Subject: Heavy handling robot on a floor track

Hello,

We sell workshop equipment by catalogue to small foundries and machine shops. They keep asking for a six-axis robot arm that travels on a floor track between two or three machines, with a three-finger gripper already fitted. We expect to sell 300 a year.

The arm must carry 210 kg at its tool flange. It must reach at least 2.4 m from the column's axis to the wrist, and turn to any direction with no dead sector. The track needs 1.5 m of travel at 1.2 m/s. The arm should come back to a taught point within 0.1 mm.

Our customers have narrow aisles and low pallets. The track with its cables may be at most 1.4 m wide, and the arm's foot at most 350 mm above the floor. Their forklifts lift 2.5 t, so the whole machine must stay below that.

The gripper picks up dry, round castings of 175 to 280 mm across and up to 20 kg. Many customers will fit heavier tools of their own, so the flange must follow ISO 9409-1-125-6-M10.

The machine works two shifts a day among dust and grit. Nothing may drop when the power fails. It stands on M20 floor anchors and runs from our own cabinet, which has the 400 V drives and the 24 V and 48 V outputs.

We aim at a works cost of 70,000 euros without the cabinet. The machine works that will build it has its own foundry. It can't cut bevel gears or build precision reducers, and it will pay for only one injection mould.

Please send us a proposal.

Regards,
Product management, handling equipment

## Design

## What 210 kg does to a stretched arm

The arm has 580 mm from the column's axis to the shoulder, an 1,150 mm link arm and a 1,000 mm forearm. A2 stops 5° above level, so the reach is 580 + 1,146 + 1,001 = 2,727 mm.

I estimate the link arm at 140 kg, the forearm at 190 kg and the wrist at 85 kg. At full stretch the shoulder then holds 9.81 × (140 × 0.55 + 190 × 1.2 + 85 × 2.15 + 210 × 2.37) = 9.7 kN m. The elbow holds about 2.5 kN m from the load and 0.9 from wrist and forearm. These two figures shape the arm.

## Layout, sized at the limits

| Choice | Alternative | Why it loses |
|---|---|---|
| Rails on the beams' outer faces; foot at 305 mm | Rails on top | 230 beam and foot + 70 carriage + 57 plates = 357 mm, over 350 |
| Energy chain upright beside the bed | Chain lying on its side | its loop is 584 wide: 460 + 455 + 584 = 1,499 mm, over 1,400 |
| Gas-loaded cylinder balances A2 | Dead weight at 0.5 m | 6,000 / (9.81 × 0.5) = 1,220 kg; the machine would weigh 3.4 t |
| A5 and A6 motors behind the elbow | Motors at the wrist | 15 kg moved 1.27 m forward adds 190 N m, where A3 has about 300 to spare |
| A1 stop that trails | Fixed stop | pin and dog together block 19°, which leaves 341° |

## The track

Moving parts and load weigh about 1.73 t. The gearmotor's 132 N m on a 33 mm pitch radius gives 4.0 kN, or 2.3 m/s², so 1.5 m/s takes 0.65 s. At each end two shock absorbers of 1,360 J face 1,950 J of motion and 450 J of drive push (9 kN × 50 mm).

With the arm stretched along the track, the end carriages carry about 14 kN m / 0.62 m / 2 + 17 kN / 6 = 14 kN each. They are rated at 94 kN.

The cost aim settles the bed. It is welded from stock tube, and only the pads under rails and rack are milled, not whole beams.

## Taking the weight off the shoulder

The cylinder has a 63 mm bore and a 40 mm rod, so 1,861 mm² pull. Two 1-litre accumulators hold 120 bar with the arm upright. At the forward end of A2 the piston has moved 216 mm and the pressure is about 156 bar: 29 kN × 0.208 m = 6.0 kN m. A2 is left with 3.7 kN m.

## What each axis has in hand

| Axis | Motor × ratio | Reducer, rated / peak | Needed at rest | Speed |
|---|---|---|---|---|
| A1 | 24 N m × 216 | 3.1 / 7.8 kN m | none | 123°/s |
| A2 | 24 × 234 | 4.9 / 12.3 | 3.7 | 115°/s |
| A3 | 19 × 240 | 3.7 / 9.3 | 3.4 | 112°/s |
| A4 | 6.5 × 200 | 1.0 / 2.5 | 0.5 | 179°/s |
| A5 | 6.5 × 200 | 1.0 / 2.5 | 0.5 | 172°/s |
| A6 | 6.5 × 105 | 0.5 / 1.2 | none if centred | 219°/s |

All six reducers are bought cycloidal units with their own preloaded main bearings, since the works can't build them. Every axis motor has a spring brake. A2's holds 48 × 234 = 11.2 kN m, more than the 9.7 kN m that remain if the gas is lost.

## Three shafts through one forearm

The wrist motors drive three concentric shafts of 45, 30 and 15 mm. Bought spiral mitre gears turn the drive round the wrist. The middle shaft runs at up to 5,730 rpm. Held only at its ends, over 1.1 m, it would whirl near 3,700 rpm. A ball bearing in the outer shaft's nose shortens the span to 0.84 m. Two needle bearings inside the middle shaft steady the inner one.

The forearm is aluminium. Its tube in iron would add about 15 kg at 0.5 m, another 70 N m on A3.

## Gripping round castings

Three fingers swing on sealed ball bearings, driven by one central gear. Straight slides would need long guideways in the grit. The fingers close on 155 to 315 mm. The drive gives about 20 N m a finger. At the smallest part the lever is 63 mm, so each tip presses with 317 N. With a friction of 0.5 the three hold 476 N, against 196 N for 20 kg.

## Pieces and how they are made

| Pieces | Material | Process and what it asks |
|---|---|---|
| Base, column, link arm, wrist castings | ductile iron | sand-cast; draft, cores, 3 mm stock on machined faces |
| Arm housing, forearm tube | aluminium A356 | sand-cast; threads at least 2 diameters deep |
| Bed, carriage and robot plates | S355 | sawn or plasma-cut, welded or drilled; seats milled |
| Covers, tray, brackets | sheet steel, stainless, 5052 | laser-cut, some of them folded |
| Shafts, pins, tool flange | 42CrMo4, shaft steel | sawn or turned, ground where bearings run |
| Motor plate, belt cover, gripper plates | 6061 | milled from plate |
| Nose cowl, two equal halves | PC-ABS | one mould serves 600 halves a year |
| Motors, reducers, rails, mitre gears, belts, bearings | – | bought |

## Leading the cables through

Motor and tool cables come through the chain to a connector box on the base. A loop of 1,645 mm winds in a smooth pan under A1 and rises through its hollow reducer. From there conduits follow the link arm to the elbow. The gripper's cable runs on through a hose with a spring retractor. Its free loop of 1,500 mm covers the whole ranges of A4 to A6.

## Build order and service

1. The bed is welded and its pads are milled; then come rails, carriage and drive.
2. The arm is built on a stand that leaves the base open from below: column, A1 and A2 drives, link arm, forearm with wrist, balancer, hose, gripper, harness.
3. The wired arm is bolted to the carriage, and the chain is connected.

The wrist motors come off from behind, and their belts are reached through a covered window. The balancer's pins draw out toward the link arm's side once the oil is let off. Rail carriages have grease nipples, and a lubricator feeds the rack.

## Check against the brief

- **Load, 210 kg at the flange:** met at rest on every axis; at full speed to be tested. A3 is the tightest: its 8% in hand rests on estimated masses, so forearm and wrist must be weighed before release. The tilting moments on the reducers' main bearings have still to be worked out. A load centred more than about 0.14 m ahead of the flange must be reduced at full stretch.
- **Reach 2.4 m:** met, 2,727 mm. **Any direction:** met, ±185°.
- **Travel 1.5 m at 1.2 m/s:** met, 1.75 m at 1.5 m/s.
- **Width 1.4 m:** met, 1,185 mm. **Foot 350 mm:** met, 305 mm.
- **Mass 2.5 t:** met, about 2.2 t.
- **Return within 0.1 mm:** to be tested.
- **Castings 175 to 280 mm:** met, 155 to 315 mm. **20 kg:** to be tested; an oily part could slip.
- **People kept clear of the arm and of a flung casting:** missed. Before release a fence that stops a flung casting must close off the arm's whole reach along the track, with gates that stop the drives when opened; it takes floor from the narrow aisles and adds to the cost. How hard a casting can strike it, how high and how far off it must stand, and where its gates go between the machines have still to be worked out. The model doesn't have this fence.
- **Nothing drops:** met for the arm at rest, by the brakes; how far a moving arm sinks before they stop it must be worked out; the grip on a part after a power cut is to be tested.
- **Flange:** six M10 on 125 mm, as the standard asks; the H7 fit of its 80 mm centring bore isn't in the model yet and must be added. **M20 anchors:** met, 22 mm holes. **400, 24 and 48 V:** met, for motors, brakes and gripper.
- **Dust and two shifts:** to be tested, once the life of reducers and bearings has been calculated.
- **70,000 euros:** not costed; bought parts and works' hours must be priced before release. The stock-tube bed, the single mould and the bought gears serve it.
- **Limits of the works:** met; reducers and bevel gears are bought, and only the nose cowl needs an injection mould.

Trade-offs that I accept, though the tests and the closed zone stay open:

- The gripper is laid out for about 25 kg, far below the arm's rating.
- The free cable loop bends tightly in the corners of the wrist's range and is a wearing part. The twist of the loop under A1 needs a life test.
- The wrist shafts' whirling speed, estimated at 7,000 rpm, needs a run-up test.
- The stop sleeves take an overrun at teaching speed only. In a crash the A2 pins bend and are renewed.
- With A4 turned toward the retractor, A5 could swing the tool into it. So the controller needs a closed zone round the retractor, which is set for the size of each tool that is fitted. It isn't in the model yet and must be set up before release; it costs a part of A5's range on that side.

design.py (build123d, millimetres) builds the pieces and their assembly, and ends with product, the parts list, where each made piece names the folder of its shop programs. Its other words: bodies: what moves as one, the first standing still; joins: how the copies of a body hold; joints: a tree, each at 0 in the pose drawn; loops: pins that close a linkage; couples: gears, screws, belts and cables; followers: pushed along until they touch; order: each copy with the way it comes from, and how far; show: about six seconds of the product at work; stands: false if it is held, hung or bolted down; mounted: what a wall, door or bench holds; pushed: stays until it is moved on; yearly: how many are made in a year; spec: the ratings, loads, sizes and flows of such a product; drives: what moves each axis; tools: tool points with their payload; harnesses: wires and cables with their ends, holds and runs, cut to length; tolerances: datums, sizes and fits that matter, by piece. Part 1 of 7:

FILE: design.py
"""Six-axis 210 kg shelf-type robot arm on a floor track, with a hose package and a three-finger gripper."""

import math
from bisect import bisect
from collections import namedtuple
from functools import cache
from itertools import accumulate

from build123d import *


Bolts = namedtuple("Bolts", "pcd count m start", defaults=[0])
Gear = namedtuple("Gear", "module teeth width")
Bearing = namedtuple("Bearing", "name bore od width")
Clip = namedtuple("Clip", "groove width thickness rim")
Belt = namedtuple("Belt", "name pitch width cord")
Pulley = namedtuple("Pulley", "belt teeth bore key flanged hub", defaults=[None])
Reducer = namedtuple("Reducer", "od spigot sunk flange face out case_bolts out_bolts sleeve ratio")
Motor = namedtuple("Motor", "side body corner bore cap length flange pilot bolts shaft shoulder reach key rotor stack sockets way")
Notch = namedtuple("Notch", "at rim")
Clamp = namedtuple("Clamp", "length width height up m screw_x")

SEAT_Z = 305
SHOULDER_OUT, SHOULDER_UP = 580, 520
LINK_LENGTH, FOREARM_LENGTH, ELBOW_OFFSET, WRIST_LENGTH = 1150, 1000, 41, 215
YAW, LEAN, PITCH = 3, 1, 2.5  # column about A1; link arm back from upright; forearm up from level

# Shop standards
THREAD_PITCH = {3: 0.5, 4: 0.7, 5: 0.8, 6: 1, 8: 1.25, 10: 1.5, 12: 1.75, 16: 2, 20: 2.5, 24: 3}
CLEARANCE = {3: 3.4, 4: 4.5, 5: 5.5, 6: 6.6, 8: 9, 10: 11, 12: 13.5, 16: 17.5, 20: 22, 24: 26}
COUNTERBORE = {5: 10, 6: 11, 8: 15, 10: 18, 12: 20, 16: 26, 24: 48}
STOCK, BACK_CUT, DRAFT, LEAST_DRAFT, LEAD_IN, SLIP, SNUG = 3, 6, 2, 1.2, 0.6, 0.04, 0.02
PILOT_PLAY = 0.06  # pilots over 100 are cut this much over their size
SHAFT_PLUS = 0.011  # m5 on the ground shafts, k6 on bought shaft ends
LIGHT_PRESS, GEAR_PRESS, DOWEL_PRESS, CARTRIDGE_PRESS, PIN_PRESS, TUBE_PRESS = 0.02, 0.03, 0.03, 0.02, 0.06, 0.09
KEY_W, KEY_L, KEY_SUNK, KEY_PROUD, KEY_PLAY = 5, 12, 3, 2.2, 0.2  # DIN 6885 A
PILOT_DEPTH, PIN_HOLE, O_RING_CORD, O_RING_CHAMFER, O_RING_DEPTH, O_RING_ROOM = 4, 12, 2, 2.7, 1.5, 2.6
BORE_CLIPS = {35: Clip(37, 1.6, 1.5, 30), 55: Clip(58, 2.15, 2, 48), 72: Clip(75, 2.65, 2.5, 63)}  # DIN 472
SNAP_RING = Clip(29, 1.6, 1.5, 33.6)  # SW 30
PLUG_M, PLUG_PITCH, PLUG_LENGTH, PLUG_SEAT = 16, 1.5, 12, 24  # DIN 908
SMALL_PLUG_M, SMALL_PLUG_PITCH, SMALL_PLUG_LENGTH, SMALL_PLUG_SEAT = 10, 1, 8, 22  # DIN 908
# Mastering: a gauge blade drops into the two notches of an axis at A1 0, A2 -90, A3 90, A4 0, A5 90, A6 0, and a pin through carriage
# and beam at the track's zero. That finds the motor's turn, and the resolver gives the angle within it
NOTCH_W, NOTCH_L, NOTCH_DEPTH, TRACK_PIN_D, TRACK_PIN_Z = 6, 8, 4, 10, 150

# Track bed
BED_MID, BEAM_LENGTH = 75, 2700
BEAM_X, BEAM_W, BEAM_H, BEAM_WALL, BEAM_R = 210, 100, 200, 16, 20
FOOT_L, FOOT_W, FOOT_WAIST, FOOT_T = 840, 130, 44, 30  # each runs under both beams, is levelled on its jack screws and grouted
ANCHOR_X, ANCHOR_Y, JACK_LENGTH = 398, 30, 45
ANCHOR_SPOTS, JACK_SPOTS = ([(side * ANCHOR_X, side * y) for side in (-1, 1)] for y in (-ANCHOR_Y, ANCHOR_Y))
STATIONS = [640 * k for k in range(-2, 3)]
CROSS_W, CROSS_H, CROSS_WALL, CROSS_R, DECK_Z = 80, 120, 8, 12, 187
CROSS_LENGTH = 2 * BEAM_X - BEAM_W
SHEET, DECK_SCREW_X = 3, 130
COVER_EDGE, COVER_LIP = 332, 24
END_T, END_EAR, END_EAR_Z = 15, 376, 150
PAD_T, SEAT_CUT = 15, 6
RAIL_PAD, RACK_PAD, RACK_PAD_LENGTH = (50, 110), (174, 214), 2120  # from, to
RAIL_X, RAIL_Z = BEAM_X + BEAM_W / 2 + PAD_T - SEAT_CUT, 82
RAIL_W, RAIL_H, RAIL_LENGTH, RAIL_SINK = 45, 38, 2670, 17  # ISO 12090-1 size 45
RAIL_HOLES = [105 * (k - 12.5) for k in range(26)]
BLOCK_H, BLOCK_W, BLOCK_L, BLOCK_YS = 70, 86, 171, (-310, 0, 310)
BLOCK_M, BLOCK_THREAD, BLOCK_HOLES = 10, 17, [(u, v) for u in (-40, 40) for v in (-30, 30)]
RACK_SIDE, RACK_TOP, RACK_TEETH, RACK_SCREW_DOWN, RACK_SINK = 30, 206, 224, 11, 9
RACK_MID = -80
RACK_HOLES = [125 * k for k in range(-8, 9)]
TRACK_PINION = Gear(3, 22, 30)
PINION_Y = -155
FELT_PINION, FELT_Y = Gear(3, 16, 30), PINION_Y + 10 * math.pi * TRACK_PINION.module  # it greases the rack, ten teeth from the drive
PINION_Z, FELT_Z = (RACK_TOP - RACK_SIDE + gear.module * (1 - gear.teeth / 2) for gear in (TRACK_PINION, FELT_PINION))
BUFFER_D, BUFFER_X, BUFFER_Z = 50, 351, 110
TRAVEL = [-800, 950]
# Two shock absorbers at each end stop the loaded carriage from full speed, 1950 J and the drive's push, with 28 kN each
ABSORBER_X, ABSORBER_Z, ABSORBER_M, ABSORBER_PITCH, ABSORBER_NUT = 310, 151, 45, 1.5, (57, 10)
ABSORBER_TAIL, ABSORBER_BODY, ABSORBER_STROKE, ABSORBER_BUTTON, OVERRUN = 27, 113, 50, 5, 5
ABSORBER_REACH = ABSORBER_BODY + ABSORBER_STROKE + ABSORBER_BUTTON
TRAY_X, TRAY_W, TRAY_LENGTH, TRAY_LIP = 590, 270, 1565, 22
BEARER_W, BEARER_T, BEARER_HOLE, BED_EARTH, CLINCH_D = 60, 12, 15, (-152, 0), 8.7
CHAIN_W, CHAIN_H, CHAIN_R, CHAIN_BAND, CHAIN_BEND_Y = 228, 64, 260, 12, 920
CHAIN_BEND_LINKS, CHAIN_UPPER_LINKS, CHAIN_LOWER_LINKS = 12, 27, 16
CHAIN_PITCH = math.pi * CHAIN_R / CHAIN_BEND_LINKS
CHAIN_LID_GAP, CHAIN_OPEN_LINKS = 2, 2
CHAIN_Z = BEARER_T + SHEET + CHAIN_H / 2 + CHAIN_R
CHAIN_END_Y = CHAIN_BEND_Y - CHAIN_UPPER_LINKS * CHAIN_PITCH
CHAIN_FIXED_Y = CHAIN_BEND_Y - CHAIN_LOWER_LINKS * CHAIN_PITCH
CHAIN_SHOE, CHAIN_SCREW_X, CHAIN_SCREW_IN, CHAIN_COMB = 8, 50, 68, 30

# Carriage
CARRIAGE_LENGTH, SIDE_STOCK, SIDE_BOTTOM, SIDE_TOP = 800, 40, 38, 248
LEDGE, LEDGE_Z = 3, RAIL_Z + BLOCK_W / 2  # the side plates rest on the blocks with this shoulder
STRIKER_SIDE, STRIKER_L, STRIKER_THREAD, STRIKER_HOLES = 45, 90, 28, [(-22, 0), (22, 0)]
STRIKER_Y = BED_MID + BEAM_LENGTH / 2 - TRAVEL[1] - ABSORBER_REACH - OVERRUN - STRIKER_L / 2
SIDE_X, SIDE_T, SIDE_MID = RAIL_X + BLOCK_H, SIDE_STOCK - LEDGE, SIDE_STOCK / 2 - LEDGE
SIDE_SCREW_YS = [96 * (k - 2.5) for k in range(6)]
PLATE_D, PLATE_STOCK, PLATE_CUT, PLATE_SEAT_W, TAB_X, TAB_Y = 904, 30, 1, 50, 500, -215
PLATE_T = PLATE_STOCK - 2 * PLATE_CUT
DISC_D, DISC_T = 920, SEAT_Z - SIDE_TOP - PLATE_T
DISC_SCREWS = [(325 * math.cos(a), 325 * math.sin(a)) for a in (math.radians(90 * k + d) for k in range(4) for d in (-20, 0, 20))]
GEARBOX_SIDE, GEARBOX_PILOT, GEARBOX_FLANGE, GEARBOX_SHAFT, GEARBOX_LENGTH = 116, 90, 14, 32, 400
GEARBOX_SCREWS = [(u, v) for u in (-45, 45) for v in (-70, 70)]
MESH_LIFT, MESH_SCREW_M, MESH_SCREW_L, MESH_SCREW_FREE = 1.5, 10, 60, 40  # a set screw raises the gearmotor in its slot to set the rack's backlash
GREASE_PORT, NIPPLE_M, NIPPLE_STUD, NIPPLE_THREAD = 75, 6, 5.5, 10  # each rail block is greased through its side plate and its end cap
FELT_AXLE_D, LUBE_M, LUBE_PITCH, LUBE_STUD, LUBE_THREAD, LUBE_WAY = 12, 10, 1, 10, 12, 4  # the lubricator feeds the felt pinion through its axle
TOW_T, TOW_R, TOW_X, TOW_FOOT_X, TOW_SHELF = 8, 12, 505, 420, 110
TOW_SCREWS = [(445, y) for y in (-370, -310, -250)]
CARRIER_T, CARRIER_W, CARRIER_X, CARRIER_ROOT, CARRIER_CLAMP_YS = 8, 80, 664, (450, -390, -230), (-850, -610, -370)
CARRIER_SCREWS = [(478, y) for _, y in TOW_SCREWS]

# Reducers and motors: z = 0 is the face that is bolted down
A1_REDUCER = Reducer(440, 380, 20, 30, 60, 350, Bolts(410, 24, 12, 7.5), Bolts(300, 16, 16), 150, 59)
A2_REDUCER = Reducer(325, 280, 20, 30, 100, 250, Bolts(303, 24, 12, 7.5), Bolts(200, 16, 16), 56, 234)
A3_REDUCER = Reducer(295, 250, 20, 28, 88, 220, Bolts(273, 24, 10, 7.5), Bolts(175, 18, 12), 44, 240)
WRIST_REDUCER = Reducer(190, 160, 15, 22, 51, 146, Bolts(175, 16, 8, 11.25), Bolts(124, 12, 10, 15), 56, 200)
A6_REDUCER = Reducer(160, 133, 11, 20, 44, 120, Bolts(147, 16, 6, 11.25), Bolts(102, 12, 8, 15), 30, 105)
LARGE_MOTOR = Motor(155, 146, 86, 131, 100, 250, 14, 130, Bolts(165, 4, 10, 45), 32, 28, 58, 10, 88, 126, 230, "+Z")  # IEC 60072 flange 165
ELBOW_MOTOR = LARGE_MOTOR._replace(corner=76, length=210, shaft=24, shoulder=20, reach=50, key=8, stack=106, sockets=185, way="-Y")
WRIST_MOTOR = Motor(98, 97, 56, 88, 66, 175, 12, 80, Bolts(115, 4, 8, 45), 19, 14, 60, 6, 58, 78, 125, "+Y")
A6_MOTOR = WRIST_MOTOR._replace(shoulder=0, reach=0, way="-Y")  # its hollow shaft takes the inner wrist shaft
CAM_RISE, MOTOR_PILOT_BORE = 8, LARGE_MOTOR.pilot + PILOT_PLAY
MOTOR_SPIGOT, MOTOR_CAP_L, MOTOR_RIB_PITCH, SOCKET_UP, SOCKET_GAP, SOCKET_NOSE = 3.5, 25, 11, 17, 17, 22

# Base
BASE_D, BASE_MOUTH, BASE_TOP, BASE_ROOF, BASE_FOOT = 600, 500, 165, 30, 40
BASE_BOLT_R, BASE_BOLT_SPREAD, BASE_LUG_R = 340, 10, 38
BASE_BOLTS = [(BASE_BOLT_R * math.cos(a), BASE_BOLT_R * math.sin(a)) for a in (math.radians(45 + 90 * k + d * BASE_BOLT_SPREAD) for k in range(4) for d in (-1, 1))]
BASE_PIN_D, BASE_PINS = 16, [(0, -280), (0, 280)]
BOX_X, BOX_W, BOX_H, BOX_WALL = 395, 300, 160, 20
BOX_SCREWS = [(u, v) for u in (-120, 0, 120) for v in (10, 150)]
POWER_SOCKET, DATA_SOCKET, TOOL_SOCKET, EARTH_STUDS = (-62, 52), (-60, 112), (-104, 112), [(-12, 122), (-32, 122)]
POWER_CUTOUT, POWER_SCREWS = (112, 35), [(u, v) for u in (-65, 65) for v in (-16, 16)]  # EN 175301-801 size 24
LARGE_CABLE_D, SMALL_CABLE_D, SCREEN_BAR = 13.1, 8.1, (55, 10)  # a bar behind the socket clamps the motor cables' bared screens: its distance, its thickness
SCREEN_CLAMPS = [(u, v, d) for v, d in ((7, LARGE_CABLE_D), (-9, SMALL_CABLE_D)) for u in (-28, 0, 28)]
PANEL_T, DATA_THREAD, TOOL_THREAD, POWER_SOCKET_H, ROUND_SOCKET_H, SOCKET_TAIL = 5, 20, 16, 28, 16, 20
BOARD_AT, BOARD_W, BOARD_H, BOARD_T, STANDOFF = (63, 78), 116, 96, 1.6, 10
BOARD_HOLES = [(u * (BOARD_W / 2 - 5), v * (BOARD_H / 2 - 5)) for u in (-1, 1) for v in (-1, 1)]
CABLE_TUBE_D, CABLE_TUBE_BORE, CABLE_TUBE_LENGTH = 90, 80, 169
GASKET_T, GASKET_FITTED = 2, 1.7
PAN_D, PAN_T, PAN_Z, PAN_SCREWS, LINER_D, LINER_T, LINER_H = 528, 2, 6, Bolts(508, 4, 5, 45), 428, 1.5, 60  # the A1 cable loop slides in this smooth pan
SUMP_D, SUMP_DEPTH, BASE_RING, BASE_RING_GROOVE = 240, 3, (250, 3), (4, 2.3)  # bore, cord; width, depth
DRAIN_BOSS, DRAIN_X, DRAIN_Y, DRAIN_Z, DRAIN_D = (-16, 52, 170, 242), 29, 108, 148, 12  # A1's oil leaves below its reducer
# A1's trailing stop: the column's pin takes a dog along its pocket in the roof of the box, so that A1 turns further than once round
A1_STOP_R, A1_STOP_Z, A1_STOP_ANGLE = 295, 30, 187
DOG_X, DOG_FOOT, DOG_HEAD, DOG_PLAY = 285, (60, 90, 14), (36, 40, 52), 0.3
DOG_PAD, DOG_COVER_T, DOG_THREAD, DOG_SCREWS = (112, 286), 8, 18, [(u, v) for u in (-43, 43) for v in (-105, -35, 35, 105)]
CENTRE_GEAR, A1_PINION, CENTRE_BOLTS, CENTRE_BORE, CENTRE_GEAR_Z = Gear(2.5, 88, 24), Gear(2.5, 24, 28), Bolts(128, 6, 8), 104, 24
A1_HOLLOW, A4_HOLLOW = 96, 33
A1_MOTOR_X = -CENTRE_GEAR.module * (CENTRE_GEAR.teeth + A1_PINION.teeth) / 2

# Rotating column: z = 0 is its underside
COLUMN_Z = BASE_TOP + A1_REDUCER.face
A2_Z = SHOULDER_UP - COLUMN_Z
RING_D, DECK_TOP, GEAR_ROOM_D, GEAR_ROOM_H = 470, 80, 400, 56
OIL_WALL_THREAD, MOTOR_RING_D = 14, LARGE_MOTOR.pilot + 2 * O_RING_ROOM  # threads in the walls of the oil rooms stay blind
BOSS_D, CHEEK_Y, A2_MOTOR_Y, A2_CASE_Y, MOTOR_POCKET_D, MOTOR_SEAT_D = 344, -105, 28, 75, 250, 204
BOSS_RIB_ANGLE, BOSS_RIB_H, BOSS_RIB_W, BOSS_RIB_YS = 35, 24, 40, (-70, 60)  # a rib across the shoulder boss, forward of upright
COLUMN_WALL, HORN_CORE = 32, 32
POCKET_TAIL_R, POCKET_TAIL_OUT, POCKET_TAIL_DROP, POCKET_TAIL_Y = 40, 150, 25, (-60, -150)
COLUMN_ROWS = [(-750, 125, 465, -60, 105, (7, 4), 0), (-565, 125, 463, -60, 105, (7, 4), 0), (-420, 88, 425, -72, 120, (6, 4), 0), (-270, 36, 352, -105, 150, (5, 4.5), 0),
               (-120, 10, 258, -120, 186, 5, 0), (30, 8, 168, -120, 200, 5, 0), (150, 8, 96, -100, 160, 5, 0)]
SCOOP, SCOOP_R = [(-262, 300), (-262, -108), (-60, -152), (330, -152), (330, 300)], 90
DECK_PAD, DECK_PAD_R = (-224, 130, -84, 84), 12
COLUMN_EARTHS = [(78, -45), (78, -10)]
HOOP_PAD, HOOP_SCREWS = (-135, -5, 135, 260), [(-100, 168), (-35, 186)]
OIL_PLUG_AT, A1_LEVEL_Z, A2_PLUGS = (95, -102), 31, [(0, -90), (0, 90)]
PIVOT_X, PIVOT_Z, HORN_R, HORN_START, HORN_WEB_END, HORN_ROOT = 295, 205, 40, -30, 150, (178, 61, 53)
HORN_POCKET = [(208, 98, 20), (248, 148, 18)]  # it cores the buttress out from the far side
# The controller and the brakes stop the arm short of its stops, whose polyurethane sleeves take an overrun at teaching speed.
# The pins are left tough: in a crash they bend at 135 kN, take 4200 J in 30 degrees, and are then renewed.
STOP_D, STOP_PIN_D, STOP_SOCKET, STOP_LENGTH, STOP_BOSS_D = 56, 40, 60, 70, 80
A2_STOP_R, A2_STOP_ANGLES = 205, (140, -105)  # angles forward from upright
TUBE_COVER, TUBE_COVER_SCREWS = (120, 156, 4), [(u, v) for u in (-42, 42) for v in (-64, 64)]
RISER_D, RISER_BORE, RISER_LENGTH, RISER_THREAD, RISER_RUN_OUT = 70, 60, 24, 15, 4  # the gland screws into this collar
GLAND_M, GLAND_PITCH, GLAND_H, GLAND_THREAD, GLAND_FLATS = 63, 1.5, 24, 12, 68

# Link arm: x runs from A2 to A3, z along the axes
LINK_MID, LINK_WALL = 225, 22
LINK_ROWS = [(-156, -156, 156, 124, 292, 6, LINK_MID), (15, -157, 157, 124, 292, 6, LINK_MID), (190, -122, 122, 136, 294, 4.5, LINK_MID), (350, -108, 108, 158, 290, 4, LINK_MID),
             (600, -96, 96, 168, 285, 4, LINK_MID), (880, -84, 84, 170, 280, 4, LINK_MID), (1010, -96, 96, 168, 268, 4.5, LINK_MID), (1135, -124, 124, 163, 255, 6, LINK_MID),
             (1274, -124, 124, 163, 255, 6, LINK_MID)]
LINK_HUBS = [(0, A2_REDUCER, A2_CASE_Y + A2_REDUCER.face, 35, 244), (LINK_LENGTH, A3_REDUCER, 168, 30, 212)]  # place, reducer, its face, floor, pocket
SKIRT_D, SKIRT_BORE, SKIRT_Z, STOP_PAD = 318, 290, 120, (150, 125, 22)
ELBOW_HUB_D, ELBOW_RIB, ELBOW_RIB_Z = 256, (LINK_LENGTH - 172, 88, 20), 114  # the ends of the rib meet A3's stop
CORE_WINDOWS = [(80, 260, 241, 110, 44), (940, 1080, 224, 80, 36)]  # from, to, height, width, depth
LINK_CLAMP_XS, LINK_PAD_Z = (430, 860), 291
LINK_EARTH_X = sum(LINK_CLAMP_XS) / 2
LINK_PAD_XS, LINK_EARTHS = (*LINK_CLAMP_XS, LINK_EARTH_X), [(LINK_EARTH_X, y) for y in (-40, 40)]
CRANK_R, CRANK_DROP, CRANK_LUG_R, CRANK_LUG_T = 210, 6, 40, 50
CRANK = (-CRANK_R * math.sin(math.radians(CRANK_DROP)), CRANK_R * math.cos(math.radians(CRANK_DROP)))

# Counterbalance: z runs from the rear pivot toward the link arm. It is filled with oil to 120 bar with the link arm upright,
# and then gives 6000 N m at the end of A2
BALANCER_Y, EYE_W, EYE_D, EYE_BORE, EYE_PLAY = 190, 40, 70, 44, 0.5
BUSH_BORE, PIN_HEAD, PIN_RELIEF = 40, (52, 8), (0.6, 3)  # both pins are sliding fits, and are drawn out toward the link arm's side
PIN_D = BUSH_BORE - SLIP
PIN_SPANNER_D, PIN_SPANNER_DEPTH, PIN_SPANNER_HOLES = 6, 5, [(-12, 0), (12, 0)]
PIN_SCREW_M, PIN_WASHER = 16, (17, 45, 6)  # DIN 6340
CRANK_BEARING, ROD_EYE_D, ROD_EYE_LIP = Bearing("BS2-2207", 35, 72, 28), 86, 65  # 85 kN static, for a pull of 22 to 32 kN
CRANK_PIN_D, CRANK_PITCH, CRANK_STUD, CRANK_NUT, CRANK_SINK = CRANK_BEARING.bore - 0.01, 1.5, 14, (53, 11), 2
CRANK_SPACER = (CRANK_BEARING.bore + 0.2, 44, (EYE_W - CRANK_BEARING.width) / 2 + EYE_PLAY)
BARREL_D, BARREL_BORE, BARREL_FROM, BARREL_TO, BARREL_THREAD, BARREL_PITCH, BARREL_SCREWED, BARREL_RUN_OUT = 80, 63, 60, 400, 68, 2, 18, 5  # the piston stays free while A2's stop pin bends
BARREL_MOUTH, BARREL_LEAD = BARREL_THREAD - BARREL_PITCH, 6  # a cone of 14 degrees leads the piston seal in
CAP_D, CAP_SHOULDER, CAP_VENT = 78, 50, (26, 0)
ROD_D, ROD_THREAD, ROD_PITCH, ROD_STUD, PISTON_FROM, PISTON_L, EYE_NECK, EYE_THREAD = 40, 24, 2, 30, 82, 32, 90, 34
PISTON_COLLAR, ROD_RING_Z = (47, 10), 4  # the collar centres the piston on the rod, and covers the rod's O-ring
MANIFOLD_W, MANIFOLD_T, GALLERY_Z, GAUGE_AT, FILLER_AT = 208, 77, 28, (56, 0), (-56, 0)
MANIFOLD_R, MANIFOLD_WING, MANIFOLD_NOSE, MANIFOLD_HEEL = 50, (78, 30), 12, 6  # an oval: its middle, its ends, and the rounds of its two rims
PORT_SEAT, PORT_THREAD, GALLERY_DEPTH, ACCUMULATOR_PORT, GAUGE_PORT = 36, 15, 82, 26, 47
ACCUMULATOR_Y, ACCUMULATOR_D, ACCUMULATOR_L = 87, 88, 235
YOKE_Z, YOKE_T, YOKE_GAP, YOKE_RIM, YOKE_CROWN, YOKE_WEB = 195, 20, 3, 10, 66, 16  # two yokes grip the barrel, and hold the accumulators in rubber
YOKE_EAR, YOKE_SCREW_X, YOKE_LINER, YOKE_SQUEEZE = 22, 148, 2, 0.3
BONDED_SEAL, ROD_BUSH_L = (16.7, 24, 1.5), 20

# Forearm: the origin is on A3, and the wrist lies toward -x
A3_CASE_Y, A3_MOTOR_Y, DRUM_D, ELBOW_POCKET_D, ELBOW_MOTOR_TURN = 80, -36, 306, 210, 45
HOUSING_FRONT, HOUSING_REAR, BULKHEAD_X, HOUSING_WALL = -330, 162, 115, 14
JOINT_D, JOINT_T, JOINT_SPIGOT, JOINT_BORE, JOINT_BOLTS = 204, 18, 104, 88, Bolts(130, 16, 10, 11.25)  # the flange lies inside, and is screwed through the tube
HOUSING_ROWS = [(HOUSING_FRONT - STOCK, -143, 61, -102, 102, 2, 0), (-240, -143, 68, -98, 102, 2.2, 0), (-140, -138, 84, -80, 102, 2.7, 0), (0, -124, 104, -70, 102, 3, 0), (110, -98, 110, -56, 96, 3, 0)]
TUBE_D, TUBE_BORE, NOSE_BORE, NOSE_X = 198, 174, 150, -660
COWL_WALL, COWL_LAP, COWL_STRAIGHT, COWL_LENGTH, COWL_MOUTH, COWL_GAP = 3, 22, 28, 125, 112, 0.2  # two half shells carry the tube's skin over the A4 reducer, down to the neck
COWL_SCREW_M, COWL_SCREW_ANGLES = 4, (45, 135)
MOTOR_BELT, SWING_BELT = Belt("8MGT", 8, 12, 0.8), Belt("HTD 5M", 5, 15, 0.57)  # cord: how far the pitch line lies outside the pulley
WRIST_BELT_SPAN, WRIST_PULLEY_TEETH, PULLEY_W = 116, 28, 20  # the motor belts pull with 185 N, and 460 N at the peak
A4_MOTOR_ANGLE, A5_MOTOR_ANGLE = 150, 90
MOTOR_SPOTS = [(WRIST_BELT_SPAN * math.cos(math.radians(a)), WRIST_BELT_SPAN * math.sin(math.radians(a))) for a in (A4_MOTOR_ANGLE, A5_MOTOR_ANGLE)] + [(0, 0)]
BELT_CASE_R, BELT_ROOM_R, MOTOR_PLATE_T = 66, 46, 15
MOTOR_WINDOW, MOTOR_CLAMP_M, MOTOR_WASHER = 84, 6, (6.4, 14, 3)  # the A4 and A5 motors shift 1.5 each way on their screws to tension the belts
SET_SCREW_M, SET_SCREW_L = 5, 6
MOTOR_PLATE_SCREWS = [(0, -56), (56, 0), (56, 116), (0, 172), (-156.5, 58), (-78, -20)]
MOTOR_PLATE_PINS, SMALL_PIN_D = [(56, 58), (-104, -4.5)], 6
A4_PULLEY_X, A5_PULLEY_X = 118, 140
OUTER_SHAFT, MIDDLE_SHAFT, INNER_SHAFT = (45, 36.4, NOSE_X - 20, 138), (30, 20, -955, 169), (15, 0, -983, 205)  # diameter, bore, from, to
CROSS_SHAFT = (15, 0, 17, 100)
MIDDLE_STEADY, INNER_STEADY = Bearing("61806", 30, 42, 7), Bearing("HK1516", 15, 21, 16)  # they keep the shafts from whirling
INNER_STEADY_DEPTH, INNER_STEADY_LEAD = 330, 0.5
A6_SOCKET_DEPTH = 32
MIDDLE_STEADY_DEPTH, MIDDLE_STEADY_RELIEF = 8, (41.5, 7.5)  # in the outer shaft's nose, shut in by the A4 reducer's input; a cone behind the shoulder clears the seal
MIDDLE_STEADY_X = OUTER_SHAFT[2] + MIDDLE_STEADY_DEPTH - MIDDLE_STEADY.width
INNER_STEADY_XS = (MIDDLE_SHAFT[2] + INNER_STEADY_DEPTH - INNER_STEADY.width, MIDDLE_SHAFT[3] - INNER_STEADY_DEPTH)
SHAFT_TUNNEL, INPUT_SLEEVE_D = 54, 35
A3_STOP_R, A3_STOP_ANGLE, A3_STOP_LENGTH, A3_STOP_THREAD = 196, 17.5, 34, 40
A3_FOOT_L, A3_FOOT_R, A3_FOOT_T, A3_FOOT_GRIP, A3_PIN_D, A3_PIN_HOLE = 80, 24, 30, 13, 16, 28
A3_CASE_THREAD, A4_CASE_THREAD, JOINT_THREAD = 29, 25, 24  # the screws go 2.2 to 2.9 diameters into the cast aluminium
BELT_WINDOW, WINDOW_COVER, WINDOW_X, WINDOW_SCREWS = (36, 84, 10), (48, 114, 6), 137, [(0, -50), (0, 50)]  # the belts are led on and measured here
TOP_PAD, TOP_PAD_Z = (-285, -160, -75, 75), 80
HOUSING_EARTH = (-178, 18)

# Wrist: the origin is its centre
NECK_D, NECK_BORE, NECK_FLANGE_D, NECK_FLANGE_T = 100, 74, 158, 20
NECK_END = FOREARM_LENGTH + NOSE_X - WRIST_REDUCER.face
HEAD_D, HEAD_ROOM_D, HEAD_ROOM_END, HEAD_END, A5_CASE_Y = 140, 120, 42, 49, -60
LARGE_MITRE, SMALL_MITRE = Gear(3, 25, 13), Gear(3, 15, 9)
LARGE_MITRE_HUB, SMALL_MITRE_HUB = (33, 46, 37, 63.5), (18, 28, 21, 32.5)  # front face, hub, thrust land, back face
LARGE_MITRE_BORE, SMALL_MITRE_BORE = MIDDLE_SHAFT[0] - LIGHT_PRESS, INNER_SHAFT[0] - LIGHT_PRESS
MITRE_BACKLASH, SPUR_BACKLASH, MITRE_ADDENDUM = 0.2, 0.12, 0.85
SPIRAL_ANGLE, LEFT, RIGHT, SHIM = 35, -1, 1, 0.5  # the mitre gears run at up to 22 m/s, so they are ground spiral pairs; shims set each mesh
LARGE_SHIM, SMALL_SHIM = (MIDDLE_SHAFT[0] + 0.1, LARGE_MITRE_HUB[2], SHIM), (INNER_SHAFT[0] + 0.1, SMALL_MITRE_HUB[2], SHIM)
CHEEK_IN, JOURNAL_Y, BELT_FLOOR, CHEEK_OUT, SWING_PULLEY_Y, CARTRIDGE_D = 51, 54, 64, 91, 68, 50
SWING_BELT_SPAN, SWING_PULLEY_TEETH = 107, 30
ROLLER_D, ROLLER_H, ROLLER_THROW, ROLLER_AT = 24, 23, 3, (30, 45)  # it is turned about its screw to tension the belt
RETAINER_R, RETAINER_ANGLES, RETAINER = 48.5, (37, 143), (5.3, 15, 1.2)
SWING_CHEEK_R, SWING_TAIL_R, SWING_ROOM_R, SWING_TAIL_ROOM_R, HUMP_R, HUMP_ROOM_R = 66, 46, 52, 28, 33, 26.5
SWING_COVER_SCREWS = [(0, 59), (-58, 8), (58, 8), (-39, -110), (39, -110), (0, -146)]
SWING_COVER_T, SWING_COVER_SINK, SWING_COVER_EDGE, SWING_COVER_PINS = 14, 5.5, 8, [(-50, -52), (50, -52)]
SWING_PLUG_X, SWING_PLUG_Y, SWING_PLUG_S = 35, 19, 104  # fill and drain of the A6 gears
A5_BUFFER_X, A5_BUFFER_Z, A5_BUFFER_D, A5_BUFFER_H, A5_BUFFER_STUD = 142, 49, 30, 8, 10
A6_CASE_S, A6_HOUSING_D, A6_HOUSING_TOP = 152, 164, 128
BRIDGE_S, BRIDGE_R, BRIDGE_TOP, BRIDGE_THREAD, BRIDGE_GRIP, CHEEK_R, CHEEK_T, CHEEK_SINK = 98, 58, 101, 22, 11, 88, 35, 18
CHEEK_ROWS = [(-5, CHEEK_R + 1, BRIDGE_S, BRIDGE_R + 1), (8, 87, 98, 57), (17, 84, 96, 54), (25, 78, 88, 48), (31, 67, 70, 40), (CHEEK_T, 48, 42, 28)]  # height, hub's radius, tail's distance and radius
BRIDGE_Y = A5_CASE_Y - WRIST_REDUCER.face + PILOT_DEPTH
BRIDGE_SCREWS = [(side * u, -s) for side in (-1, 1) for u, s in ((12, 114), (14, 138))]
BRIDGE_PINS, BRIDGE_PIN_D, BRIDGE_PIN_HOLE = [(-36, -120), (36, -120)], 16, 22
FLANGE_D, FLANGE_BORE, FLANGE_BOLTS, FLANGE_THREAD, FLANGE_PIN_D = 160, 80, Bolts(125, 6, 10, 30), 13, 10  # ISO 9409-1-125-6-M10
FLANGE_T = WRIST_LENGTH - A6_CASE_S - A6_REDUCER.face
FLANGE_PIN = [(FLANGE_BOLTS.pcd / 2, 0)]
OUTER_BEARING, REAR_BEARING, NECK_BEARING = Bearing("6809", 45, 58, 7), Bearing("6806", 30, 42, 7), Bearing("6006", 30, 55, 13)
NOSE_BEARING, CROSS_BEARING, SWING_BEARING, FINGER_BEARING = Bearing("6202", 15, 35, 11), Bearing("3202", 15, 35, 16), Bearing("6813", 65, 85, 10), Bearing("6004", 20, 42, 12)
COVER_BEARING = Bearing("6002", 15, 32, 9)
OUTER_PULLEY = Pulley(MOTOR_BELT, WRIST_PULLEY_TEETH, OUTER_SHAFT[0], KEY_W, True, (-3.5, 0))  # the hubs keep the shafts' rear bearings in their seats
MIDDLE_PULLEY = Pulley(MOTOR_BELT, WRIST_PULLEY_TEETH, MIDDLE_SHAFT[0], KEY_W, True, (PULLEY_W, PULLEY_W + 1.5))
MOTOR_PULLEY, SWING_PULLEY = Pulley(MOTOR_BELT, WRIST_PULLEY_TEETH, WRIST_MOTOR.shaft, WRIST_MOTOR.key, False), Pulley(SWING_BELT, SWING_PULLEY_TEETH, CROSS_SHAFT[0], KEY_W, True)

# Gripper: z runs from the tool flange to the fingertips
GRIPPER_D, SLEEVE_BORE, SLEEVE_REGISTER, ADAPTER_T, REGISTER, SLEEVE_END = 160, 150, 149.9, 16, 6, 166
ADAPTER_SINK, ADAPTER_PIN_HOLE = 2.5, 10.2
GEAR_PLATE_END, GEAR_FLOOR, GEAR_CASE_END, GEAR_CASE_EDGE, LOBE_R = 184, 208, 224, 5, 47
SUN_GEAR, FINGER_GEAR = Gear(2, 27, 20), Gear(2, 36, 20)
FINGER_PIVOTS = Bolts(SUN_GEAR.module * (SUN_GEAR.teeth + FINGER_GEAR.teeth), 3, 8)
TIE_BOLTS, TIE_HEAD_Z, GEAR_CASE_PINS = Bolts(124, 3, 10, 60), 204, [(-68, 18), (48, -51)]
GRIP_MOTOR_D, GRIP_MOTOR_L, GRIP_PILOT, GRIP_SHAFT, GRIP_BOLTS = 80, 132, 45, 20, Bolts(62, 4, 6, 45)
FINGER_Z, FINGER_T, FINGER_LENGTH, FINGER_HUB_R, FINGER_TIP_R = 226, 20, 110, 20, 14
FINGER_SQUARE, SQUARE_R = 14, 1  # one finger's square bears the drive's whole torque
FINGER_WASHER = (8.4, 23, 4)  # DIN 6340
POST_D, POST_STUD, TIP_D, TIP_CORE, TIP_FROM, TIP_TO = 20, 18, 26, 16, 295, 375
GRIP_SOCKET_Z, GRIP_SOCKET_ANGLE, GRIP_SOCKET_SEAT, GRIP_SOCKET_FLAT = 125, 150, 78.5, 28
GRIP_SOCKET_TAIL, GRIP_SOCKET_NUT = 10, (24, 4)
TOOL_CLAMP, TOOL_CLAMP_SEAT = Clamp(42, 14, 36, 23, 5, 14.5), 77  # it holds the loop's conduit, and takes its pull off the plug

# Hose package and cable clamps. The free loop of the tool cable is long enough for the whole ranges of A4, A5 and A6;
# if it catches, the hose slides in the retractor tube, and its bend pays out 250 against the spring.
TOOL_LOOP_LENGTH, TOOL_CONDUIT_D, TOOL_CONDUIT_BORE = 1500, 18, 13  # a corrugated conduit keeps the loop from kinking as it winds round the wrist
RETRACTOR_D, RETRACTOR_BORE, RETRACTOR_TAIL, RETRACTOR_LENGTH = 75, 70, 40, 775
WEAR_RING_D, WEAR_RING_L, CAP_SOCKET, END_CAP_L = 98, 42, 18, 8
HOSE_D, HOSE_BORE, HOSE_END_Z, HOSE_CLAMP_X, HOSE_DROP, HOSE_TAIL = 52, 42, 12, -250, 25, 45
HOSE_BEHIND, HOSE_CORNER, HOSE_BEND_R = 195, (200, -292, 172), 125
TOOL_CABLE_D, CABLE_STAR_L, STAR_SQUEEZE = 6.2, 20, 1
HOSE_NOSE, END_CLAMP_D, END_CLAMP_LIP = 16, 64, (30, 4)  # a split clamp squeezes the hose's end round the front star, and its lip holds the star in
HOSE_MOUTH = RETRACTOR_LENGTH + WEAR_RING_L + HOSE_NOSE
SPRING_D, SPRING_WIRE, SPRING_SEAT_L, CAP_SCREW_M = 67, 4, 24, 3  # it pulls with 30 to 75 N
SADDLE_W, SADDLE_H, SADDLE_T, SADDLE_SCREW_Y, SADDLE_THREAD, SADDLE_INSERT = 116, 88, 30, 47, 19, (82, 46)
SADDLE_Z, SADDLE_BOSS_Z, SADDLE_SPACER = 142, 92, (8.4, 20, 75)
REAR_SADDLE = Vector(-45, -30, SADDLE_Z)
FRONT_SADDLE = Vector(-420, -90, SADDLE_BOSS_Z + SADDLE_SPACER[2])  # it stands aside, so that the gripper passes the retractor's mouth with A5 at its end
SHIELD_T, SHIELD_R, SHIELD_Y, SHIELD_FRONT, SHIELD_REAR, SHIELD_BOTTOM = 6, 18, -250, -280, 8, -84
SHIELD_STRAP, SHIELD_TAB, SHIELD_TAB_END = 68, 36, -120  # the strap holds it, and the tab carries a conduit clamp
SHIELD_SCREWS = [(x, y) for x in (-268, -224) for y in (-60, -22)]
CLAMP_UP, CLAMP_W, CLAMP_FOOT, CLAMP_SCREW_X, CONDUIT_D, CONDUIT_BORE = 36, 28, 8, 42, 42, 32
CLAMP_HOLES = [(-CLAMP_SCREW_X, 0), (CLAMP_SCREW_X, 0)]
BUNDLE_CLAMP, BUNDLE_D, CHAIN_BUNDLE_D = Clamp(72, 30, 62, 36, 6, 27), 36, 38.5
HOOP_T, HOOP_R, HOOP_Y, HOOP_TOP, HOOP_END, HOOP_TOP_W = 6, 8, 405, 345, 288, 76  # the clamp on it stands beside the ways of link arm and counterbalance


# Lofted bodies


def section(x, y0, y1, z0, z1, n, mid, slope, side):
    """The outline across X at x: y0 to y1 wide at height mid, z0 to z1 high. n: 2 an ellipse, 3 full, 6 nearly square; (above, below) if they differ. Both halves lean in from mid by slope, the draft."""
    y, half, edges = (y0 + y1) / 2, (y1 - y0) / 2, []
    for high, power in zip((z1 - mid, z0 - mid), n if isinstance(n, tuple) else (n, n)):
        if abs(high) < 1e-6:
            edges.append(Edge.make_line((x, y1, mid), (x, y0, mid)))
            continue
        lean = min(slope * abs(high), 0.6 * half)
        turns = [k * math.pi / 400 for k in range(401)]
        rise = [abs(math.sin(t)) ** (2 / power) if 0 < k < 400 else 0 for k, t in enumerate(turns)]
        fine = [Vector(x, y + (half - lean * r) * math.copysign(abs(math.cos(t)) ** (2 / power), math.cos(t)), mid + high * r) for t, r in zip(turns, rise)]
        run = [0, *accumulate((b - a).length for a, b in zip(fine, fine[1:]))]
        spots = [(bisect(run, s := run[-1] * k / 12) - 1, s) for k in range(1, 12)]
        points = [fine[0], *(fine[i] + (fine[i + 1] - fine[i]) * ((s - run[i]) / (run[i + 1] - run[i])) for i, s in spots), fine[-1]]
        ways = [Vector(0, -lean, way * high).normalized() * (run[-1] / 12) for way in (1, -1)]
        edges.append(Edge.make_spline(points, ways, parameters=list(range(13)), scale=False))
    return Wire([edges[side < 0], Edge.make_line((x, y0, mid), (x, y1, mid))] if side else edges)


def rounded(s, depth, how):
    """Rows that close the end s over depth: a "dome", a barrel about "y" or "z" (which narrows at its tip, for draft), or "flat" with an edge of that radius."""
    x, y0, y1, z0, z1, n, mid = s
    y, out = (y0 + y1) / 2, []
    for f in (0.12, 0.2, 0.3, 0.4, 0.5, 0.6, 0.7, 0.8, 0.87, 0.93, 0.97, 0.99, 1):
        fy, fz = {"dome": (f, f), "y": (1, f), "z": (f, 1 - (1 - f) ** 4 * 1.3), "flat": (1, 1)}[how]
        edge = abs(depth) * (1 - f) * (how == "flat")
        out.append((x + depth * (1 - math.sqrt(1 - f * f)), y + (y0 - y) * fy + edge, y + (y1 - y) * fy - edge, mid + (z0 - mid) * fz + edge, mid + (z1 - mid) * fz - edge, n, mid))
    return out


def even(rows):
    """Rows at even steps, on curves that pass through the given ones and never overshoot them: a loft through uneven sections bulges."""
    flat = [(*r[:5], *(r[5] if isinstance(r[5], tuple) else (r[5], r[5])), r[6]) for r in rows]
    steps = [math.hypot(b[0] - a[0], max(abs(v - u) for u, v in zip(a[1:5], b[1:5]))) for a, b in zip(flat, flat[1:])]
    rates = [[(v - u) / h for u, v in zip(a, b)] for a, b, h in zip(flat, flat[1:], steps)]
    slopes = [rates[0], *([2 * p * q / (p + q) if p * q > 0 else 0 for p, q in zip(a, b)] for a, b in zip(rates, rates[1:])), rates[-1]]
    out, count = [], min(max(round(sum(steps) / 15), 20), 40)
    for i in range(count):
        s, k = i * sum(steps) / (count - 1), 0
        while k < len(steps) - 1 and s > steps[k]:
            s, k = s - steps[k], k + 1
        t, h = s / steps[k], steps[k]
        r = [(1 + 2 * t) * (1 - t) ** 2 * a + t * (1 - t) ** 2 * h * p + t * t * (3 - 2 * t) * b + t * t * (t - 1) * h * q for a, b, p, q in zip(flat[k], flat[k + 1], slopes[k], slopes[k + 1])]
        out.append((*r[:5], (r[5], r[6]), r[7]))
    return out


def laid(rows, wall, start, end, past):
    rows = [(*r[:5], r[5] if len(r) > 5 else 2.5, r[6] if len(r) > 6 else (r[3] + r[4]) / 2) for r in rows]
    if wall:
        slope = lambda k, i: (rows[min(k + 1, len(rows) - 1)][i] - rows[max(k - 1, 0)][i]) / (rows[min(k + 1, len(rows) - 1)][0] - rows[max(k - 1, 0)][0])
        rows = [(r[0], *(r[i] + wall * math.hypot(1, slope(k, i)) * (1 if i % 2 else -1) for i in range(1, 5)), *r[5:]) for k, r in enumerate(rows)]
    for way, how in ((1, start), (-1, end)):
        first, rest = (rows[0], rows[1:]) if way > 0 else (rows[-1], rows[-2::-1])
        first = (first[0] + way * (wall if how else -past * bool(wall)), *first[1:])
        rows = ((rounded(first, way * max(how[0] - wall, 1), how[1]) if how else [first]) + rest)[::way]
    return even(rows)


def body(rows, wall=0.0, start=None, end=None, side=0, past=1.0, draft=1.5, at=Plane.XY):
    """A smooth solid along X through rows (x, y0, y1, z0, z1, n, mid); n and mid may be left off; mid = z0 (a flat bottom) is for solid bodies with square or dome ends only.
    start, end: (depth, "dome", "y", "z" or "flat") closes that end inside the first or last x, round or with an edge radius, and the next row lies further in than depth; None cuts it square and leaves it open.
    With wall: the room inside, which runs past an open end. side: 1 or -1 gives only what lies above or below mid; a room then reaches 1 past it, so that a half shell is the one less the other. at: where X, Y and Z lie."""
    rows = [(*r[:6], r[6] - side * bool(wall)) for r in laid(rows, wall, start, end, past)]
    near = [(rows[max(k - 1, 0)], rows[min(k + 1, len(rows) - 1)]) for k in range(len(rows))]
    steep = [min(math.hypot(1, max(abs(b[1] - a[1]), abs(b[2] - a[2])) / (b[0] - a[0])), 4) for a, b in near]
    return Solid.make_loft([at * section(*r, math.tan(math.radians(draft)) * s, side) for r, s in zip(rows, steep)])


# Features that many pieces share. Each works on the piece that is being built.

CUT = Mode.SUBTRACT


def facing(axis, x=0, y=0, z=0):
    """The plane through a point that looks along "+X", "-Y" and so on; its x is the piece's y on the X planes, else the piece's x."""
    normal = [(1 if axis[0] == "+" else -1) * (axis[1] == name) for name in "XYZ"]
    return Plane((x, y, z), (0, 1, 0) if axis[1] == "X" else (1, 0, 0), normal)


def polar(r, angle):
    return r * math.cos(math.radians(angle)), r * math.sin(math.radians(angle))


def spots(bolts):
    return [polar(bolts.pcd / 2, bolts.start + 360 * k / bolts.count) for k in range(bolts.count)]


def turned(profile, at=Plane.XY, mode=Mode.ADD, blend=0):
    """A revolve about the plane's normal through (diameter, height) corners; blend rounds all but the first two and the last two."""
    with BuildSketch(Plane(at.origin, at.x_dir, -at.y_dir)) as half:
        Polygon(*[(d / 2, z) for d, z in profile], align=None)
        if blend:
            fillet([v for v in half.vertices() if any(math.dist((v.X, v.Y), (d / 2, z)) < 0.01 for d, z in profile[2:-2])], blend)
    revolve(half.sketch, Axis(at.origin, at.z_dir), mode=mode)


def disc(d, z0, z1, at=Plane.XY, mode=Mode.ADD, bore=0, edge=0):
    """A cylinder or ring; edge chamfers its rims."""
    z0, z1 = sorted((z0, z1))
    outside = [(d - 2 * edge, z0), (d, z0 + edge), (d, z1 - edge), (d - 2 * edge, z1)] if edge else [(d, z0), (d, z1)]
    inside = [(bore + 2 * edge, z1), (bore, z1 - edge), (bore, z0 + edge), (bore + 2 * edge, z0)] if edge and bore else [(bore, z1), (bore, z0)]
    turned(outside + inside, at, mode)


def seat(d, depth, at, lead=LEAD_IN):
    """A bore down from the plane, with a lead-in."""
    turned([(0, 0), (d + 2 * lead, 0), (d, -lead), (d, -depth), (0, -depth)], at, CUT)


def block(x0, x1, y0, y1, z0, z1, r=0, mode=Mode.ADD, at=Plane.XY, taper=0):
    with BuildSketch(at.offset(z0)) as plan:
        with Locations(((x0 + x1) / 2, (y0 + y1) / 2)):
            RectangleRounded(abs(x1 - x0), abs(y1 - y0), r) if r else Rectangle(abs(x1 - x0), abs(y1 - y0))
    extrude(plan.sketch, z1 - z0, taper=taper, mode=mode)


def prism(outline, z0, z1, at=Plane.XY, mode=Mode.ADD, taper=0):
    extrude(at.offset(z0) * outline, abs(z1 - z0), dir=at.z_dir * math.copysign(1, z1 - z0), taper=taper, mode=mode)


def polygon(corners, r=0):
    with BuildSketch() as plan:
        Polygon(*corners, align=None)
        if r:
            fillet(plan.vertices(), r)
    return plan.sketch


def centred(width, height, r):
    with BuildSketch() as plan:
        RectangleRounded(width, height, r)
    return plan.sketch


def wrap(*circles):
    """The outline of a band round circles (x, y, r), listed anticlockwise."""
    pairs = list(zip(circles, circles[1:] + circles[:1]))
    ways = [math.degrees(math.atan2(b[1] - a[1], b[0] - a[0]) - math.acos((a[2] - b[2]) / math.dist(a[:2], b[:2]))) for a, b in pairs]
    on = lambda c, angle: Vector(c[:2]) + Vector(polar(c[2], angle))
    with BuildSketch() as plan:
        with BuildLine():
            for (a, b), way, before in zip(pairs, ways, ways[-1:] + ways):
                ThreePointArc(on(a, before), on(a, before + (way - before) % 360 / 2), on(a, way))
                Line(on(a, way), on(b, way))
        make_face()
    return plan.sketch

def bored(profile, places, at):
    with BuildPart() as tool:
        turned(profile)
    add([at.location * Pos(u, v) * tool.part for u, v in places], mode=CUT)


def drill_point(d):
    return d / 2 / math.tan(math.radians(59))


def drilled(d, depth, places, at=Plane.XY):
    bored([(0, 0), (d, 0), (d, -depth), (0, -depth - drill_point(d))], places, at)


def sunk(d, depth, places, at=Plane.XY, above=0):
    """Flat-bottomed holes, counterbores and spot faces."""
    bored([(0, above), (d, above), (d, -depth), (0, -depth)], places, at)


def reamed(d, depth, places, at):
    """Blind holes that hold large dowels: the reamer is undersize, and stops short of the drill."""
    drilled(d - 0.5, depth, places, at)
    sunk(d - DOWEL_PRESS, depth - 0.5, places, at)


def counterbored(m, sink, depth, places, at=Plane.XY):
    bored([(0, 0), (COUNTERBORE[m], 0), (COUNTERBORE[m], -sink), (CLEARANCE[m], -sink), (CLEARANCE[m], -depth), (0, -depth)], places, at)


def tap_drill(m, pitch=None):
    return round(m - (pitch or THREAD_PITCH[m]) + 0.01, 1)


def tapped(m, places, at=Plane.XY, depth=None, pitch=None):
    """Blind threads, two diameters deep unless stated, drilled three pitches deeper."""
    depth, core = depth or 2 * m, tap_drill(m, pitch)
    bottom = depth + 3 * (pitch or THREAD_PITCH[m])
    bored([(0, 0), (m, 0), (m, -depth), (core, -depth), (core, -bottom), (0, -bottom - drill_point(core))], places, at)


def key_height(width):
    """How deep a hub's keyway is, after DIN 6885."""
    return {5: KEY_PROUD, 6: 2.8, 8: 3.3, 10: 3.3}[width]


def key_top(d, width):
    return d / 2 + key_height(width) - KEY_PLAY


def keyway(bore, z0, z1, width=KEY_W):
    block(0, bore / 2 + key_height(width), -width / 2, width / 2, z0, z1, mode=CUT)


def key_outline(length, width):
    with BuildSketch() as plan:
        SlotOverall(length, width, rotation=90)
    return plan.sketch


def keyseat(d, z):
    prism(key_outline(KEY_L, KEY_W), d / 2 - KEY_SUNK, d, facing("+X", z=z), CUT)


def fitted_key(d, z0, z1, width):
    """The key that a bought shaft comes with."""
    prism(key_outline(z1 - z0, width), d / 2 - 2, key_top(d, width), facing("+X", z=(z0 + z1) / 2))


def clip_groove(bearing, z, at=Plane.XY):
    """For the circlip behind a bearing that stands at z."""
    clip = BORE_CLIPS[bearing.od]
    disc(clip.groove, z + bearing.width, z + bearing.width + clip.width, at, CUT)


def reducer_seat(reducer, at, thread=None):
    """The pilot bore, O-ring corner and threads for a reducer's case."""
    seat(reducer.spigot + PILOT_PLAY, reducer.sunk + 1, at, O_RING_CHAMFER)
    tapped(reducer.case_bolts.m, spots(reducer.case_bolts), at, thread)


def notch(at, angle, rim):
    """A mastering notch in a face, open at the rim that lies in the direction of the angle."""
    return Notch(Plane(at.location * Rot(0, 0, angle)), rim)


def notch_outline(mark):
    with BuildSketch() as plan:
        with Locations((mark.rim, 0)):
            SlotOverall(2 * NOTCH_L, NOTCH_W)
    return plan.sketch


def notched(*marks):
    for mark in marks:
        prism(notch_outline(mark), -NOTCH_DEPTH, 1, mark.at, CUT)


def folded(path, t, r, z0, z1, at):
    """Sheet of thickness t along a centre line in the plane, bent to the inside radius r."""
    with BuildSketch() as strip:
        with BuildLine():
            FilletPolyline(*path, radius=r + t / 2)
        trace(line_width=t)
    prism(strip.sketch, z0, z1, at)


def tooth_gap(module, teeth, backlash, height=1):
    """One flank of an involute gap that is centred on +x, from the root to past the tip."""
    pitch_r, pressure = module * teeth / 2, math.radians(20)
    involute = lambda a: math.tan(a) - a
    half = lambda r: (math.pi * module / 2 + backlash) / (2 * pitch_r) - involute(pressure) + involute(math.acos(min(pitch_r * math.cos(pressure) / r, 1)))
    return [polar(r, math.degrees(half(r))) for r in (pitch_r + height * module * (0.4 * k - 1.25) for k in range(7))]


def gap_wire(flank):
    other = [Vector(p.X, -p.Y, p.Z) for p in flank[::-1]]
    return Wire([Edge.make_spline(flank), Edge.make_line(flank[-1], other[0]), Edge.make_spline(other), Edge.make_line(other[-1], flank[0])])


def tip_d(gear):
    return gear.module * (gear.teeth + 2)


def spur_teeth(gear, z0):
    gap = Solid.extrude(Face(gap_wire([Vector(x, y, z0 - 1) for x, y in tooth_gap(gear.module, gear.teeth, SPUR_BACKLASH)])), (0, 0, gear.width + 2))
    with PolarLocations(0, gear.teeth):
        add(gap, mode=CUT)


def cone_length(gear):
    return gear.module * gear.teeth / math.sqrt(2)


def on_cone(gear, along, up, across=0):
    """A point of a mitre gear whose apex is the origin: along the pitch cone, and up and across as measured at the heel."""
    shrink = along / cone_length(gear)
    return Vector((along + up * shrink) / math.sqrt(2), across * shrink, (along - up * shrink) / math.sqrt(2))


def mitre_flank(gear):
    """(up, across) at the heel."""
    return [(x - cone_length(gear), y) for x, y in tooth_gap(gear.module, gear.teeth * math.sqrt(2), MITRE_BACKLASH, MITRE_ADDENDUM)]


def mitre_blank(gear, hub, bore):
    front, hub_d, land, back = hub
    heel, toe = cone_length(gear), cone_length(gear) - gear.width
    rim = [(2 * p.X, p.Z) for p in (on_cone(gear, toe, MITRE_ADDENDUM * gear.module), on_cone(gear, heel, MITRE_ADDENDUM * gear.module), on_cone(gear, heel, -3 * gear.module))]
    turned([(bore, front), (2 * (toe * math.sqrt(2) - front), front), *rim, (hub_d, rim[-1][1]), (hub_d, back - 1), (land, back - 1), (land, back), (bore + 2 * LEAD_IN, back), (bore, back - LEAD_IN)])


def mitre_teeth(gear, hand):
    mean = cone_length(gear) - gear.width / 2
    twist = lambda along: hand * math.degrees(math.sqrt(2) * math.tan(math.radians(SPIRAL_ANGLE)) * math.log(along / mean))
    stations = [mean + k * (gear.width / 2 + 3) for k in (-1, 0, 1)]
    gap = Solid.make_loft([gap_wire([on_cone(gear, along, *p) for p in mitre_flank(gear)]).rotate(Axis.Z, twist(along)) for along in stations])
    with PolarLocations(0, gear.teeth):
        add(gap, mode=CUT)


def screw_spots(clamp):
    return [(-clamp.screw_x, 0), (clamp.screw_x, 0)]


def clamp_holes(at, holes=CLAMP_HOLES):
    """Where a clamp's two screws stand, in the coordinates of what carries it."""
    return [tuple((at * Pos(u, v)).position)[:2] for u, v in holes]


# Frames of the links, and the faces on which they meet

BASE = Pos(0, 0, SEAT_Z)
COLUMN = BASE * Pos(0, 0, COLUMN_Z) * Rot(0, 0, YAW)
SHOULDER = COLUMN * Pos(-SHOULDER_OUT, 0, A2_Z) * Rot(0, LEAN, 0)
LINK = SHOULDER * Plane((0, 0, 0), (0, 0, 1), (0, 1, 0)).location
FOREARM = SHOULDER * Pos(0, 0, LINK_LENGTH) * Rot(0, PITCH - LEAN, 0)
HEAD = FOREARM * Pos(-FOREARM_LENGTH, 0, -ELBOW_OFFSET)
SWING = HEAD * Rot(0, -PITCH, 0)
TOOL = SWING * Pos(0, 0, -WRIST_LENGTH) * Rot(0, 0, -YAW) * Rot(180, 0, 0)

BOX_FACE = facing("+X", BOX_X)
BASE_FACE, DOG_FACE = (facing("+Z", x, 0, BASE_TOP + PILOT_DEPTH) for x in (0, DOG_X))
A1_DRAIN, A1_STOP = facing("+Y", DRAIN_X, DRAIN_BOSS[3] - 2 * STOCK, DRAIN_Z), facing("-Z", -A1_STOP_R, 0, A1_STOP_Z)
A1_CASE, A1_MOTOR, A1_LEVEL = facing("-Z"), facing("+Z", A1_MOTOR_X, 0, DECK_TOP), facing("-Y", 0, 2 - RING_D / 2, A1_LEVEL_Z)
A2_AXIS = facing("+Y", -SHOULDER_OUT, 0, A2_Z)
A2_CASE, A2_MOTOR = A2_AXIS.offset(A2_CASE_Y), facing("-Y", -SHOULDER_OUT, A2_MOTOR_Y, A2_Z)
A2_STOPS = [polar(A2_STOP_R, -90 - angle) for angle in A2_STOP_ANGLES]
STOP_SOCKETS = [A1_STOP, *(Plane(A2_CASE.location * Pos(u, v)) for u, v in A2_STOPS)]
HORN_FACE = facing("+Y", PIVOT_X, BALANCER_Y - EYE_W / 2 - EYE_PLAY, PIVOT_Z)
CRANK_FACE = BALANCER_Y + EYE_W / 2 + EYE_PLAY
CRANK_SEAT = facing("+Z", *CRANK, CRANK_FACE + CRANK_LUG_T - CRANK_SINK)
A3_CASE, A3_MOTOR = facing("+Y", y=A3_CASE_Y), facing("-Y", y=A3_MOTOR_Y)
A3_MOTOR_SPOTS = spots(ELBOW_MOTOR.bolts._replace(start=ELBOW_MOTOR.bolts.start - ELBOW_MOTOR_TURN))
A3_STOP = Plane(A3_CASE.location * Pos(*polar(A3_STOP_R, 180 + A3_STOP_ANGLE)))
A3_STOP_SCREWS, A3_STOP_PIN = [(0, 0), (0, A3_FOOT_L)], [(0, A3_FOOT_L / 2)]
SHAFT_LINE, NOSE_LINE = facing("+X", z=-ELBOW_OFFSET), facing("-X", z=-ELBOW_OFFSET)
REAR_FACE, JOINT_FACE, A4_CASE = SHAFT_LINE.offset(HOUSING_REAR), NOSE_LINE.offset(-HOUSING_FRONT), NOSE_LINE.offset(-NOSE_X)
WINDOW_WAY = Vector(0, *polar(1, (A4_MOTOR_ANGLE + A5_MOTOR_ANGLE) / 2))
WINDOW_FACE = Plane((WINDOW_X, 0, -ELBOW_OFFSET), (1, 0, 0), WINDOW_WAY).offset(WINDOW_WAY.dot(Vector(0, *MOTOR_SPOTS[0])) + BELT_CASE_R)
A5_CASE, A6_CASE = facing("-Y", y=A5_CASE_Y), facing("-Z", z=-A6_CASE_S)
UPPER_CROSS, LOWER_CROSS = facing("+Y"), facing("+Y", z=-SWING_BELT_SPAN)
RETAINER_SPOTS = [polar(RETAINER_R, angle) for angle in RETAINER_ANGLES]
GRIP_SOCKET = Plane(Rot(0, 0, GRIP_SOCKET_ANGLE) * facing("+X", GRIP_SOCKET_SEAT, 0, GRIP_SOCKET_Z).location)
TOOL_CLAMP_FACE = Plane(Rot(0, 0, GRIP_SOCKET_ANGLE) * facing("+X", TOOL_CLAMP_SEAT, 0, ADAPTER_T / 2).location)
SADDLE_BORE = Plane((0, 0, SADDLE_H / 2), (FRONT_SADDLE - REAR_SADDLE).cross(Vector(0, 0, 1)), FRONT_SADDLE - REAR_SADDLE)
RETRACTOR = Plane(Pos(REAR_SADDLE) * SADDLE_BORE.location).offset(-RETRACTOR_TAIL)
SADDLE_SCREWS = [[(at.X, at.Y + side * SADDLE_SCREW_Y) for side in (-1, 1)] for at in (REAR_SADDLE, FRONT_SADDLE)]

PIVOT_POINT, CRANK_POINT = (COLUMN * Pos(PIVOT_X, BALANCER_Y, PIVOT_Z)).position, (LINK * Pos(*CRANK, BALANCER_Y)).position
BALANCER_LENGTH = (CRANK_POINT - PIVOT_POINT).length
BALANCER = Plane(PIVOT_POINT, Plane(COLUMN).y_dir, CRANK_POINT - PIVOT_POINT).location
ROD_LENGTH = round(BALANCER_LENGTH) - EYE_NECK - PISTON_FROM - PISTON_L

# Clamps, each in the frame of what carries it; the conduit or bundle runs along the clamp's y
LOOP_R, LOOP_START = 140, -2.5 * 360 / A1_REDUCER.out_bolts.count  # under the base's roof, between two screw heads
BASE_CEILING = facing("-Z", z=BASE_TOP - BASE_ROOF - STOCK)
BASE_CLAMP = Rot(0, 0, LOOP_START) * BASE_CEILING.location * Pos(LOOP_R, 0)
